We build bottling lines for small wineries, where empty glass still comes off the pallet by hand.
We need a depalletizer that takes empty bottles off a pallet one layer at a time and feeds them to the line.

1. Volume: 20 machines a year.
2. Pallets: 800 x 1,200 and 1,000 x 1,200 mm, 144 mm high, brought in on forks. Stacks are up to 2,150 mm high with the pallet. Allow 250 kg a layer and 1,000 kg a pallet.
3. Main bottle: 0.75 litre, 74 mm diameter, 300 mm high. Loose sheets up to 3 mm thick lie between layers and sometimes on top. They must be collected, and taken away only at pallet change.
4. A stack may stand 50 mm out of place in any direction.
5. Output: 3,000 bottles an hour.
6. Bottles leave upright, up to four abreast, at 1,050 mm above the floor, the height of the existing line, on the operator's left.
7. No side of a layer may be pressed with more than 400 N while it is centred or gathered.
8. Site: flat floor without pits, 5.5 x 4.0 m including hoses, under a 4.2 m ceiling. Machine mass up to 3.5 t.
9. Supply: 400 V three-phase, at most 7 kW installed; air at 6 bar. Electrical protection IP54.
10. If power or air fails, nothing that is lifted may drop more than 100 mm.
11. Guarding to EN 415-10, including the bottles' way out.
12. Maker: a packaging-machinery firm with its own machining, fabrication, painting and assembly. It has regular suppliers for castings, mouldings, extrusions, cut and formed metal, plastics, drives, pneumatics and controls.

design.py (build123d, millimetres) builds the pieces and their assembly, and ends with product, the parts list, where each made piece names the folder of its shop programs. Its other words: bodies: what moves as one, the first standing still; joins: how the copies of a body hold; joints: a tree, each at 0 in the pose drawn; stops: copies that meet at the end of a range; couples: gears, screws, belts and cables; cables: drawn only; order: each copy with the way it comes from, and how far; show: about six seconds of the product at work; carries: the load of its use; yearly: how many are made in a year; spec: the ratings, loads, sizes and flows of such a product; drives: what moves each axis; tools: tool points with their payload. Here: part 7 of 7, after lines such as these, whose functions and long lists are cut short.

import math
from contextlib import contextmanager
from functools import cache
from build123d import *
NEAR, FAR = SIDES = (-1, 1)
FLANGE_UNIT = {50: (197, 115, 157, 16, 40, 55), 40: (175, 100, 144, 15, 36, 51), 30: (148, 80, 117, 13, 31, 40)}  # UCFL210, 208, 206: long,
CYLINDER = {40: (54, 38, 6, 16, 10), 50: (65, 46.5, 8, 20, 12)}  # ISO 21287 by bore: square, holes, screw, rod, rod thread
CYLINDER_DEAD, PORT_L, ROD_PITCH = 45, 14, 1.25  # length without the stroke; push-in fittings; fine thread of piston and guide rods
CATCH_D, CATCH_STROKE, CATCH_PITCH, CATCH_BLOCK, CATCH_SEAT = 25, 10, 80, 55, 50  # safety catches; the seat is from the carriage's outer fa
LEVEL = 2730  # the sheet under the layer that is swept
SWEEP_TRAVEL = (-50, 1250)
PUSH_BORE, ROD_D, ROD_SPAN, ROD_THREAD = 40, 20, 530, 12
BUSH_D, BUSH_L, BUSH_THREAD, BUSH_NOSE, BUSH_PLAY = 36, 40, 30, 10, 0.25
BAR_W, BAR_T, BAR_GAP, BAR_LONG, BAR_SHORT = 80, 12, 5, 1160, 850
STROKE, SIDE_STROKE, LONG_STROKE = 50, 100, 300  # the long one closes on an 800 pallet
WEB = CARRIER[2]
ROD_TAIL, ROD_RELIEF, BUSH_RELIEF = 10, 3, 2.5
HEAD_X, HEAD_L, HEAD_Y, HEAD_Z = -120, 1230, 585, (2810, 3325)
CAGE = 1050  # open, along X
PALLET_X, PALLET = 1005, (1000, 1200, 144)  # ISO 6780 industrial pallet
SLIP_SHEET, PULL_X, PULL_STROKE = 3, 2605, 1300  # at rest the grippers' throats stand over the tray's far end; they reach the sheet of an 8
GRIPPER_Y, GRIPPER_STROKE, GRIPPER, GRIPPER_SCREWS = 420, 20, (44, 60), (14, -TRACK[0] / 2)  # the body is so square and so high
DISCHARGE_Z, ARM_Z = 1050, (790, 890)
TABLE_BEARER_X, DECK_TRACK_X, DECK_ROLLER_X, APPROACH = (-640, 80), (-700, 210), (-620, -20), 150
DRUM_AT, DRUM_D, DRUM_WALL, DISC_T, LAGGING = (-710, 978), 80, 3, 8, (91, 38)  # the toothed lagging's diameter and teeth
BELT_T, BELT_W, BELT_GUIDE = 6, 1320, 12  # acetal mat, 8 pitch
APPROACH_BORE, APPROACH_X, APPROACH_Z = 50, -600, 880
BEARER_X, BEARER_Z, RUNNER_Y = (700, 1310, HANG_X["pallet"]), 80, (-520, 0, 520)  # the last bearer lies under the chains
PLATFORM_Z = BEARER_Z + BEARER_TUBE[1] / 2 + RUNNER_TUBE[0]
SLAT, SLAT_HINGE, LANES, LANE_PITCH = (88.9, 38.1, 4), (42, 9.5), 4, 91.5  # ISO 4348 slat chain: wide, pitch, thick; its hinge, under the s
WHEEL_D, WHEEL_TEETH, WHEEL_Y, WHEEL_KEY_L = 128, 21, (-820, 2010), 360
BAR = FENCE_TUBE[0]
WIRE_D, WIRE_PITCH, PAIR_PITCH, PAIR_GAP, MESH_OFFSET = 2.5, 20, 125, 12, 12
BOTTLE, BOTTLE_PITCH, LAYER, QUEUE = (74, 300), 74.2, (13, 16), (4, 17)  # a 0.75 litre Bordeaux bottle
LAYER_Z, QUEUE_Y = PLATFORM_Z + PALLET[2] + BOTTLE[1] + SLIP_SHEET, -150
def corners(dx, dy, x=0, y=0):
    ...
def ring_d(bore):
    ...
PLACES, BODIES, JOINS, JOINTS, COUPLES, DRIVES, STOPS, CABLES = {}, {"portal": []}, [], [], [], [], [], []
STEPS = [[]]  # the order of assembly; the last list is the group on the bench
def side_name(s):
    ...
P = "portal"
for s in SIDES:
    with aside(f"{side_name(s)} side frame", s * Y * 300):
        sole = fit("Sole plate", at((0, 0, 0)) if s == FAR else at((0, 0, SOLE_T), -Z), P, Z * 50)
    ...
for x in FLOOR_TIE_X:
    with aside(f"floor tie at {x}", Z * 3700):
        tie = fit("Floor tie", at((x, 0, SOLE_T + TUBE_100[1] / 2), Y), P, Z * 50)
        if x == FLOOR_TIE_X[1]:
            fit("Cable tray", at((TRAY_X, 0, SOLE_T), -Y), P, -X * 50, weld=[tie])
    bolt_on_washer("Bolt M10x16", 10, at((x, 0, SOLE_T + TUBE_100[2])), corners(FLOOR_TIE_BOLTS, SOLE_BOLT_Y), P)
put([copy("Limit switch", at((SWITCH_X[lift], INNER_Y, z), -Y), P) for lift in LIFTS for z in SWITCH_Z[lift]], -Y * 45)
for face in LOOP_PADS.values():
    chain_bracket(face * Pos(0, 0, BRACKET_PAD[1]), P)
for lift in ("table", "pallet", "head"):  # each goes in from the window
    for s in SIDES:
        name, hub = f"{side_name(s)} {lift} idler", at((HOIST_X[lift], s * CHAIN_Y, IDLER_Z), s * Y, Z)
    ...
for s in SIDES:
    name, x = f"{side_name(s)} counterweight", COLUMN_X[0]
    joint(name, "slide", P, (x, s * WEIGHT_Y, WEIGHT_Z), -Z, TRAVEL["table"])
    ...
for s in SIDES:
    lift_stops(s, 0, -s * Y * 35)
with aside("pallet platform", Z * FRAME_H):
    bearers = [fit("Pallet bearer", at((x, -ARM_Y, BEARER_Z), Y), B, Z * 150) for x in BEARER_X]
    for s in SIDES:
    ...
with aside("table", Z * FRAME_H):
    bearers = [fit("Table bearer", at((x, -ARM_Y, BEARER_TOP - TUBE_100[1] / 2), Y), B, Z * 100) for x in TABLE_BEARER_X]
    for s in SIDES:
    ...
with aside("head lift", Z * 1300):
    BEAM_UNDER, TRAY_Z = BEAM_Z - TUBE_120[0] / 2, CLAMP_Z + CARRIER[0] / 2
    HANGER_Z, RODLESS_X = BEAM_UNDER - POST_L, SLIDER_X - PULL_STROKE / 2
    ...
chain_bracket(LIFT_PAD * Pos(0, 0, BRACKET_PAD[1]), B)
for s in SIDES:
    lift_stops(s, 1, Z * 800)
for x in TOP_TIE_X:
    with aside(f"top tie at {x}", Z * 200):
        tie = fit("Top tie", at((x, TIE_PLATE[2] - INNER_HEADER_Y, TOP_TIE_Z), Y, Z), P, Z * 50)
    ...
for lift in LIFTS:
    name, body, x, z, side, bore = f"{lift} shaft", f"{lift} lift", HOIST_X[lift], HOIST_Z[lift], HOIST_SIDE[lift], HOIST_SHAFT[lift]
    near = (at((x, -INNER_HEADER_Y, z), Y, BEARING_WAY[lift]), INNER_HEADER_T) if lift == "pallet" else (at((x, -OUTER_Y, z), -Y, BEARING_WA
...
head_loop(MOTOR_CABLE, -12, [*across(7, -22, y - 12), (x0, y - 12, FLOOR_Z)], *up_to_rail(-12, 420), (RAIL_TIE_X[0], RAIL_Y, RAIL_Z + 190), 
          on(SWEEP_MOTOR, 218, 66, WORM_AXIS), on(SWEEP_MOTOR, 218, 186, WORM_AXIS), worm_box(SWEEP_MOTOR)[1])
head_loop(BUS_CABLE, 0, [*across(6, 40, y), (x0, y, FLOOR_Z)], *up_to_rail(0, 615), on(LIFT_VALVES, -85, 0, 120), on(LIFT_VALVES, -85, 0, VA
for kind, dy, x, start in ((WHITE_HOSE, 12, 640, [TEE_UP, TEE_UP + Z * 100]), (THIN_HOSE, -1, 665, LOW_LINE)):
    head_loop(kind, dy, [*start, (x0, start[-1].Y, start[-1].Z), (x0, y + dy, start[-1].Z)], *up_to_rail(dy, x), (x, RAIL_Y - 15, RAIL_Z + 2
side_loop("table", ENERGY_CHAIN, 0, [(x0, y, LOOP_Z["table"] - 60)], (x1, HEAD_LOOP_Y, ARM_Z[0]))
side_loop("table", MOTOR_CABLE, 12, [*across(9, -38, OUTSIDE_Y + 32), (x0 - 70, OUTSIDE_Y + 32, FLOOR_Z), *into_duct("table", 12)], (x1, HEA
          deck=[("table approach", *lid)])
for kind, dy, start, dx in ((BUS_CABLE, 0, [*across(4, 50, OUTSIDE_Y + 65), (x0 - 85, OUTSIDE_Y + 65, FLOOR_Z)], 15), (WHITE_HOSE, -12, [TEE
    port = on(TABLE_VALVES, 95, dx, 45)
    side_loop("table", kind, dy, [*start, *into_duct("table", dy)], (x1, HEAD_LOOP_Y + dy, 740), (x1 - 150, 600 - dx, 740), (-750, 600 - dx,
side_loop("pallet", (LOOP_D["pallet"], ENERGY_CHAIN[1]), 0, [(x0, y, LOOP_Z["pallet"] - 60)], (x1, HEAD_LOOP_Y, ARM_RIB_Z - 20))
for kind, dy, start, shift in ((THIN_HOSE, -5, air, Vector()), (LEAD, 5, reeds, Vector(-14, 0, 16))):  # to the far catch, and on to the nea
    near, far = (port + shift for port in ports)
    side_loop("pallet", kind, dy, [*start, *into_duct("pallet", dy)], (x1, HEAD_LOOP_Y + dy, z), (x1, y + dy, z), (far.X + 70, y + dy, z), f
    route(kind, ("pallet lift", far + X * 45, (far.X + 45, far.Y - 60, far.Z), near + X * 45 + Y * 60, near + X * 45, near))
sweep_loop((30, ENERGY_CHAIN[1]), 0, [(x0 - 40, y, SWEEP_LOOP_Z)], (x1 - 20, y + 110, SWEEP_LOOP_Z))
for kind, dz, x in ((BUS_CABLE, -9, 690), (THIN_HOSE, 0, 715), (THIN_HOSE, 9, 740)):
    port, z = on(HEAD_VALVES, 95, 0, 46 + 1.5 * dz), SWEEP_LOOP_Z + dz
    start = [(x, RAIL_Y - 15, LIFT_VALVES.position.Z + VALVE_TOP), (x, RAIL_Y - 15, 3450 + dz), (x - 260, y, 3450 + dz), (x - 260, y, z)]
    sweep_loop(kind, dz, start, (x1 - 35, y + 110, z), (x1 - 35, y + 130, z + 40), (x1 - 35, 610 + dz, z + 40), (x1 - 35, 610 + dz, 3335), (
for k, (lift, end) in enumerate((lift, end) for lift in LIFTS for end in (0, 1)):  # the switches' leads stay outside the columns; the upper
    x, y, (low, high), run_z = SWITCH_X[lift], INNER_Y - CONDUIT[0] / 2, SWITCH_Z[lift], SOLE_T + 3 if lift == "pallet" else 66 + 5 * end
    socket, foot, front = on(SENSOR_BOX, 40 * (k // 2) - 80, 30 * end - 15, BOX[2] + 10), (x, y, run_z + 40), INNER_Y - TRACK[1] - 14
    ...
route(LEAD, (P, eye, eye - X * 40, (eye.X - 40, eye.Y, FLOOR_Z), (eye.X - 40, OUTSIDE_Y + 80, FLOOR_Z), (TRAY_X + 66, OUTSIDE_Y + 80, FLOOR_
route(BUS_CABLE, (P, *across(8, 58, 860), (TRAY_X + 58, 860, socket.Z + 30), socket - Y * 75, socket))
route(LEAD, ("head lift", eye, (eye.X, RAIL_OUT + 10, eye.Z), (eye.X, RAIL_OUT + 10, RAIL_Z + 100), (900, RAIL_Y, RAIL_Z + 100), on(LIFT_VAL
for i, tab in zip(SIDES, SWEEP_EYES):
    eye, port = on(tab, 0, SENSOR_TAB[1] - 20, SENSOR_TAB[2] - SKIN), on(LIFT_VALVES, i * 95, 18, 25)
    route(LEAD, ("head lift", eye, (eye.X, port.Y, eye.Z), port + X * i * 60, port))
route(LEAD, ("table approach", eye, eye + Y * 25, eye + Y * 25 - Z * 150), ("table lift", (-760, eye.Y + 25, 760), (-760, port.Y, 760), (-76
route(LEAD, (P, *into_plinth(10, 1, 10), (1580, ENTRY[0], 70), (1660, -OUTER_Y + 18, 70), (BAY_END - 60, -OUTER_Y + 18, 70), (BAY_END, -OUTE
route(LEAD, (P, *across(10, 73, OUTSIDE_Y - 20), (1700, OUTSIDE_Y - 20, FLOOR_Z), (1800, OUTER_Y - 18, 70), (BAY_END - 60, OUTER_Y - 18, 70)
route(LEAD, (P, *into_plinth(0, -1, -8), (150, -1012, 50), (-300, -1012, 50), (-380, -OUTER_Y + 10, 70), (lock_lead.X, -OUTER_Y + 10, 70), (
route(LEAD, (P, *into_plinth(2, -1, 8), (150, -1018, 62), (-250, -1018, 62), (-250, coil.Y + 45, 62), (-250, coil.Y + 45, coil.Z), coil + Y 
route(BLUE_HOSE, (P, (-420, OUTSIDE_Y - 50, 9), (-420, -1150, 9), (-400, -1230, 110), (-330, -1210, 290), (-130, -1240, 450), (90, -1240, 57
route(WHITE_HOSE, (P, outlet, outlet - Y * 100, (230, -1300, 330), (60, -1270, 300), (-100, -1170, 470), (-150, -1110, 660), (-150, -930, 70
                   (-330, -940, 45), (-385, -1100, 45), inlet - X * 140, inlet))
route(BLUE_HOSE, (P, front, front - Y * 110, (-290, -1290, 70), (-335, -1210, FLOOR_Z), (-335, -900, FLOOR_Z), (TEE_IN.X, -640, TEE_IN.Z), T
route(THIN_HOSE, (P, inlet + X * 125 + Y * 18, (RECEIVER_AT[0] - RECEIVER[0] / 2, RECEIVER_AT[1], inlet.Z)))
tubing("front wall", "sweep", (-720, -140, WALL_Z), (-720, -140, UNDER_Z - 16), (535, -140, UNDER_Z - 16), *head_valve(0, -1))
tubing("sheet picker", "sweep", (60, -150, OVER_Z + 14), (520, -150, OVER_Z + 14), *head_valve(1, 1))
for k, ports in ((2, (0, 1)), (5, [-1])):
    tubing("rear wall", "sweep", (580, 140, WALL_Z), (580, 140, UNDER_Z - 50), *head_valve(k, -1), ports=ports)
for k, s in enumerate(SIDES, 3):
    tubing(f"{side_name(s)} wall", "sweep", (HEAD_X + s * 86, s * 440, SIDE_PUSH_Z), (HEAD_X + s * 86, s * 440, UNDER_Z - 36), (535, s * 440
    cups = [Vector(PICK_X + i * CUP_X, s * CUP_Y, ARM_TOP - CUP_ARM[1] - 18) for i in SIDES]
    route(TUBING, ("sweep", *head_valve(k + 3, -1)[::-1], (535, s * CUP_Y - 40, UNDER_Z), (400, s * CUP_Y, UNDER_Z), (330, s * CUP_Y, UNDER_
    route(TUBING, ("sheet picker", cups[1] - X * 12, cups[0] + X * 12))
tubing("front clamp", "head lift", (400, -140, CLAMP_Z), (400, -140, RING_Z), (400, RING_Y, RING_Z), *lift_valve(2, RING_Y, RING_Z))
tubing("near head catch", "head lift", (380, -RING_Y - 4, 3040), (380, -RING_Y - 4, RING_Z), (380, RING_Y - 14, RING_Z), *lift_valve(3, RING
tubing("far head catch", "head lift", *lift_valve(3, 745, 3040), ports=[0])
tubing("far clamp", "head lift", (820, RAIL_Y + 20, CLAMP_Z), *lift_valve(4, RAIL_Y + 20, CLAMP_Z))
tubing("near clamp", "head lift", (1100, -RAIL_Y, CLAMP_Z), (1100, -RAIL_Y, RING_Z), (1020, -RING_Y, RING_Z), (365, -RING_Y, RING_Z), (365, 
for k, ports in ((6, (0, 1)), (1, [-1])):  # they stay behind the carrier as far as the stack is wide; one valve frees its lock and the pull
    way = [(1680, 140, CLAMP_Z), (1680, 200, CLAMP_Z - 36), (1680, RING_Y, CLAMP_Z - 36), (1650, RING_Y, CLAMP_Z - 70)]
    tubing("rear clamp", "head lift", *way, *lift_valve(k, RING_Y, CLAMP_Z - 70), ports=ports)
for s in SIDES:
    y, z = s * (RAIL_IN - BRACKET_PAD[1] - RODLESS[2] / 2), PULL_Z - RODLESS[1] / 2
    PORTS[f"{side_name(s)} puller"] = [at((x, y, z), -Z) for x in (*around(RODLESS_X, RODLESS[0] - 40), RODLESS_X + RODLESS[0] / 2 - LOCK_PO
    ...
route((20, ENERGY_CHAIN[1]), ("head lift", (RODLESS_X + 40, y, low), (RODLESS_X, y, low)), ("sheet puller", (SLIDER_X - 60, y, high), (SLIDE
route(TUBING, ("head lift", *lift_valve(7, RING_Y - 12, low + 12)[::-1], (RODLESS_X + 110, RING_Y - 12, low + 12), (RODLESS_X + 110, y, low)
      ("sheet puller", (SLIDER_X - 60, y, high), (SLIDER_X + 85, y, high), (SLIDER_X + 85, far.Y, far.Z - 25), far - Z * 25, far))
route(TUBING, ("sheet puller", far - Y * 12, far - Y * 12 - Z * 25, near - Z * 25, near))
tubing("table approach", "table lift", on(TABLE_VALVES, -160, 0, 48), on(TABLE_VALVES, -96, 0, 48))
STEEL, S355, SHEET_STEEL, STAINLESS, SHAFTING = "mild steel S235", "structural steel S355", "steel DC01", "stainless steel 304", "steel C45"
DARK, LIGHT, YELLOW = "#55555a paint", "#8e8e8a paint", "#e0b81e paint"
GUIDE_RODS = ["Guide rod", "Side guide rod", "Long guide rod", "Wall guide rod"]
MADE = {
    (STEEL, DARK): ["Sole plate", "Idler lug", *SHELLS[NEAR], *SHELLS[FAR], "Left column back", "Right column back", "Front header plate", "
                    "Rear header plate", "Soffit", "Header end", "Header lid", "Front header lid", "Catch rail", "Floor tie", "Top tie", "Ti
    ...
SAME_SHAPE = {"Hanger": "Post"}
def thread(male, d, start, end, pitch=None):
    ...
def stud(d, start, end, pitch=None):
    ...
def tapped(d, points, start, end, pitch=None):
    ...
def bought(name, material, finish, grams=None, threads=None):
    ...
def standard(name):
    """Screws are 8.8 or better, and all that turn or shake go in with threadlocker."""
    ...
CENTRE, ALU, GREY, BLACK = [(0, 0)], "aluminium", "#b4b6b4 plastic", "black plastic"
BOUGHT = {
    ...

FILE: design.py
    "Slip sheet": {**bought("layer pad 1000 x 1200 x 3", "PP", "#3a6ea8 plastic"), "prop": True},
    **{name: {**bought(f"{nx * ny} empty wine bottles 0.75 l", "glass", "#16240f plastic", 480 * nx * ny), "prop": True} for name, (nx, ny) in (("Bottle layer", LAYER), ("Bottle queue", QUEUE))},
    **{name: bought(f"welded wire mesh {WIRE_PITCH} x {PAIR_PITCH}, wire {WIRE_D}, cut to {wide - 2 * BAR} x {high}", STEEL, YELLOW) for name, (wide, high) in MESHES.items()},
}
for bore in FLANGE_UNIT:
    unit, collar = f"flange bearing unit UCFL{200 + bore // 5}", FLANGE_UNIT[bore][5] - 4.5
    BOUGHT[f"Bearing {bore}"] = bought(unit, "cast iron", "#34383a paint")
    BOUGHT[f"Bearing {bore} ring"] = bought(unit, "bearing steel 100Cr6", "steel", threads=[thread(False, 6, (bore / 2, 0, collar), (ring_d(bore) / 2, 0, collar))])
for bore, stroke in ((PUSH_BORE, STROKE), (PUSH_BORE, SIDE_STROKE), (PUSH_BORE, LONG_STROKE), (PUSH_BORE, CATCH_STROKE), (APPROACH_BORE, APPROACH)):
    unit = f"pneumatic cylinder ISO 21287 {bore} x {stroke} with reed switches, rod extended, thread shortened" + {CATCH_STROKE: ", spring extended", LONG_STROKE: ", with 1400 N rod lock", APPROACH: ", air-cushioned at both ends"}.get(stroke, "")
    _, pitch, screw, _, rod = CYLINDER[bore]
    BOUGHT[f"Cylinder {bore}x{stroke}"] = bought(unit, ALU, ALU, round(bore * (8 + 0.09 * stroke)), tapped(screw, corners(pitch / 2, pitch / 2), 0, -16))
    BOUGHT[f"Piston rod {bore}x{stroke}"] = bought(unit, STAINLESS, "stainless steel", round(bore * (3 + 0.022 * stroke)), stud(rod, 0, BAR_T - 0.5, ROD_PITCH))

PIECES = {name: {"folder": SAME_SHAPE.get(name, name).lower().replace(" ", "_").replace("-", "_"), "material": material, "finish": finish} for (material, finish), names in MADE.items() for name in names}
for name in GUIDE_RODS:
    PIECES[name]["threads"] = stud(ROD_THREAD, ROD_RELIEF, BAR_T - 0.5, ROD_PITCH)
PIECES["Guide bush"]["threads"] = stud(BUSH_THREAD, BUSH_RELIEF, BUSH_NOSE)
for name in ("Long push bar", "Short push bar"):
    PIECES[name]["threads"] = [thread(False, ROD_THREAD, (0, 0, i * ROD_SPAN / 2), (0, BAR_T, i * ROD_SPAN / 2), ROD_PITCH) for i in SIDES]
for name in ("Head carrier", "Side carrier", "Short carrier", "Cross carrier"):
    PIECES[name]["threads"] = [thread(False, BUSH_THREAD, (0, 0, i * ROD_SPAN / 2), (0, WEB, i * ROD_SPAN / 2)) for i in SIDES]
PIECES.update({name: BOUGHT.get(name) or standard(name) for name in PLACES if name not in PIECES})

# A cover sheet is lifted by the cups, held while its layer is swept, and laid on the bare sheet, so that the puller takes both.
WORK_LEVEL = 2170
OVER_PALLET, GRIP = PALLET_X - HEAD_X, int((CAGE - LAYER[0] * BOTTLE_PITCH) / 2)
WALLS = {"front wall": GRIP, "rear wall": GRIP, "near wall": STROKE, "far wall": STROKE}
CLAMPS = {"front clamp": 30, "rear clamp": 80, "near clamp": 60, "far clamp": 60}
GRIPPERS = {f"{side_name(s)} sheet gripper": GRIPPER_STROKE - SLIP_SHEET for s in SIDES}
ON_BELT = OVER_PALLET - SWEEP_TRAVEL[0] + GRIP  # the belt carries the layer, and the rear wall pushes the last row off the dead plate
QUEUE_TURN = round(math.degrees(QUEUE_RUN / (WHEEL_D / 2 + SLAT[2])))


def belt_turn(run):
    return round(math.degrees(run / (LAGGING[0] / 2 + BELT_T / 2)))


SHOW = [
    {"move": {"sweep": OVER_PALLET, "table lift": WORK_LEVEL - DISCHARGE_Z, "pallet lift": WORK_LEVEL - LAYER_Z, "conveyor": QUEUE_TURN, "bottle queue": QUEUE_RUN}, "seconds": 1.2},
    {"move": {"head lift": WORK_LEVEL - LEVEL}, "seconds": 0.5},
    {"move": {**CLAMPS, "table approach": APPROACH, "sheet puller": SHEET_RUN, "sheet picker": STROKE - 7}, "seconds": 0.5},
    {"move": {**GRIPPERS, "sheet picker": 0}, "seconds": 0.1},
    {"move": WALLS, "seconds": 0.2},
    {"move": {"sweep": APPROACH, "top layer": APPROACH - OVER_PALLET, "table belt": belt_turn(OVER_PALLET - APPROACH)}, "seconds": 1},
    {"move": {"sweep": SWEEP_TRAVEL[0], "front wall": 0, "rear wall": 2 * GRIP, "top layer": -ON_BELT, "table approach": 0, "table belt": belt_turn(ON_BELT - APPROACH),
              **dict.fromkeys([*CLAMPS, *GRIPPERS], 0)}, "seconds": 0.3},
    {"move": {**dict.fromkeys(WALLS, 0), "sheet puller": SHEET_RUN - 100}, "seconds": 0.2},
    {"move": {"table lift": 0, "pallet lift": DISCHARGE_Z - LAYER_Z}, "seconds": 0.8},
    {"move": {"top layer": -LAYER_RUN, "table belt": belt_turn(LAYER_RUN - APPROACH), "sweep": OVER_PALLET}, "seconds": 0.8},
    {"move": {"head lift": DISCHARGE_Z - LEVEL}, "seconds": 0.5},
    {"move": {**CLAMPS, "sheet puller": SHEET_RUN}, "seconds": 0.2},
    {"move": GRIPPERS, "seconds": 0.1},
    {"move": {"sheet puller": 0, "slip sheet": SHEET_RUN}, "seconds": 0.7},
]
product = {
    "name": "Sweep-off depalletizer for glass bottles",
    "yearly": 20,
    "pieces": PIECES,
    "bodies": BODIES,
    "joins": JOINS,
    "joints": sorted(JOINTS, key=lambda j: [P, "head lift", "table lift", "pallet lift", "sweep", "table approach", "sheet puller", "door", "lower layer"].index(j["on"])),
    "stops": STOPS,
    "couples": COUPLES,
    "drives": DRIVES,
    "tools": [{"on": "Bed-1", "at": [HEAD_X, 0, DISCHARGE_Z], "payload_kg": 250}, {"on": "Pallet runner-2", "at": [PALLET_X, 0, PLATFORM_Z], "payload_kg": 1000}],
    "carries": [{"on": ["Bed-1"], "newtons": 2500}, {"on": [f"Pallet runner-{k + 1}" for k in range(len(RUNNER_Y))], "newtons": 10000}],
    # Rails
    #   400 V three-phase and earth, 16 A: plug (32 A, fused on site), 5 x 4 mm2 through gland 13 to the isolator (32 A), which the door's handle turns.
    #   Earth: the supply's core lands on the earth bar; 10 mm2 from there to bosses on cabinet, door and near sole plate (gland 14), and from the far sole plate
    #     to the conveyor. Each motor is earthed by its own cable. The door and the guards carry 24 V only.
    #   400 V switched, 14.7 A (22 A peak): two contactors (25 A) in series, then a breaker for each inverter (10 A), and the eighth (2 A) for the six brake relays.
    #   24 V, 10 A: power supply on the seventh breaker, ahead of the contactors. The circuit protector shares it out: PLC, panel and relays 4 A;
    #     fieldbus cables 3 A, behind which each node limits its sensor leads to 0.5 A; safety devices 1 A; fan 1 A.
    #   Air, 6 bar: shop air, shut-off valve and filter-regulator, white hose, dump valve, blue hose and tee, for picker, cups, grippers, rod locks, the puller's brakes, catches and approach.
    #   Air, 2.5 bar: from the dump valve through the receiver and its regulator, thin blue hose, for walls, clamps and puller, which yield to the glass.
    #     The hand valve and the dump valve each vent all of it. Pilot check valves on the terminals then hold walls, clamps and picker, and the cups keep
    #     their vacuum; the catches have none, and the pallet's hang on the tee with no valve at all.
    # Motors: one hybrid cable each, with 4 x 1.5 mm2 for the winding, 2 x 1 for the brake, and a screened pair for the encoder, which ends at its inverter.
    #   One fieldbus runs from the PLC through all six inverters, and one lead from the safety relay through their safe torque off.
    #   table, head and pallet hoist, 3.4 A (5.1 peak): hoist inverters 1 to 3 (4.1 A, 6.2 peak), brake relays 1 to 3; glands 2, 4, 6, floor tray, risers.
    #     The three share their DC link and the braking resistor (1.3 kW while all sink, 0.3 kW mean), which hangs in the far frame: gland 15, floor tray.
    #     Its thermostat has a lead to the terminals, and opens the contactors.
    #   sweep, 1.5 A (2.3 peak): small inverter 1 (2.3 A, 3.5 peak), brake relay 4; gland 8, head lift's energy chain.
    #   table belt, the same: small inverter 2, brake relay 5; gland 10, table's energy chain.
    #   conveyor, the same: small inverter 3, brake relay 6; gland 12, floor tray.
    # Valves and sensors, on violet fieldbus cables that carry 24 V as well
    #   table's valve terminal (approach cylinder, catches, their reed switches: gland 5, table's energy chain.
    #   head lift's valve terminal (clamps, rod lock, puller and its brakes, sheet grippers, catches, their reed switches, the sweep's two limit switches): gland 7, head lift's energy chain.
    #   head's valve terminal (walls, rod lock, picker, suction cups, their reed switches): on from there through the sweep's energy chain.
    #   sensor box (six limit switches, the pallet catches' reed switches by the pallet's energy chain): gland 9, floor tray; a lead to each.
    #   IO modules: buttons, selectors and touch panel by the door's looms; stack light and dump valve (gland 3) by their leads. The fan has a lead from the circuit protector.
    # Safety relay: stop button (own lead), gate interlock (gland 1) and light curtain (gland 11), two channels each. It opens both contactors and
    #   the inverters' safe torque off and dumps the air, so that the brakes fall in and the catch bolts of all three lifts shoot.
    "cables": CABLES,
    "order": STEPS[0],
    "show": SHOW,
    # Portal, guards, conveyor and air stand are anchored to the floor through the holes in their feet; the anchors are the site's
    "spec": {"grams": 3100000, "volts": 400, "watts": 6150, "ip": 54},
}
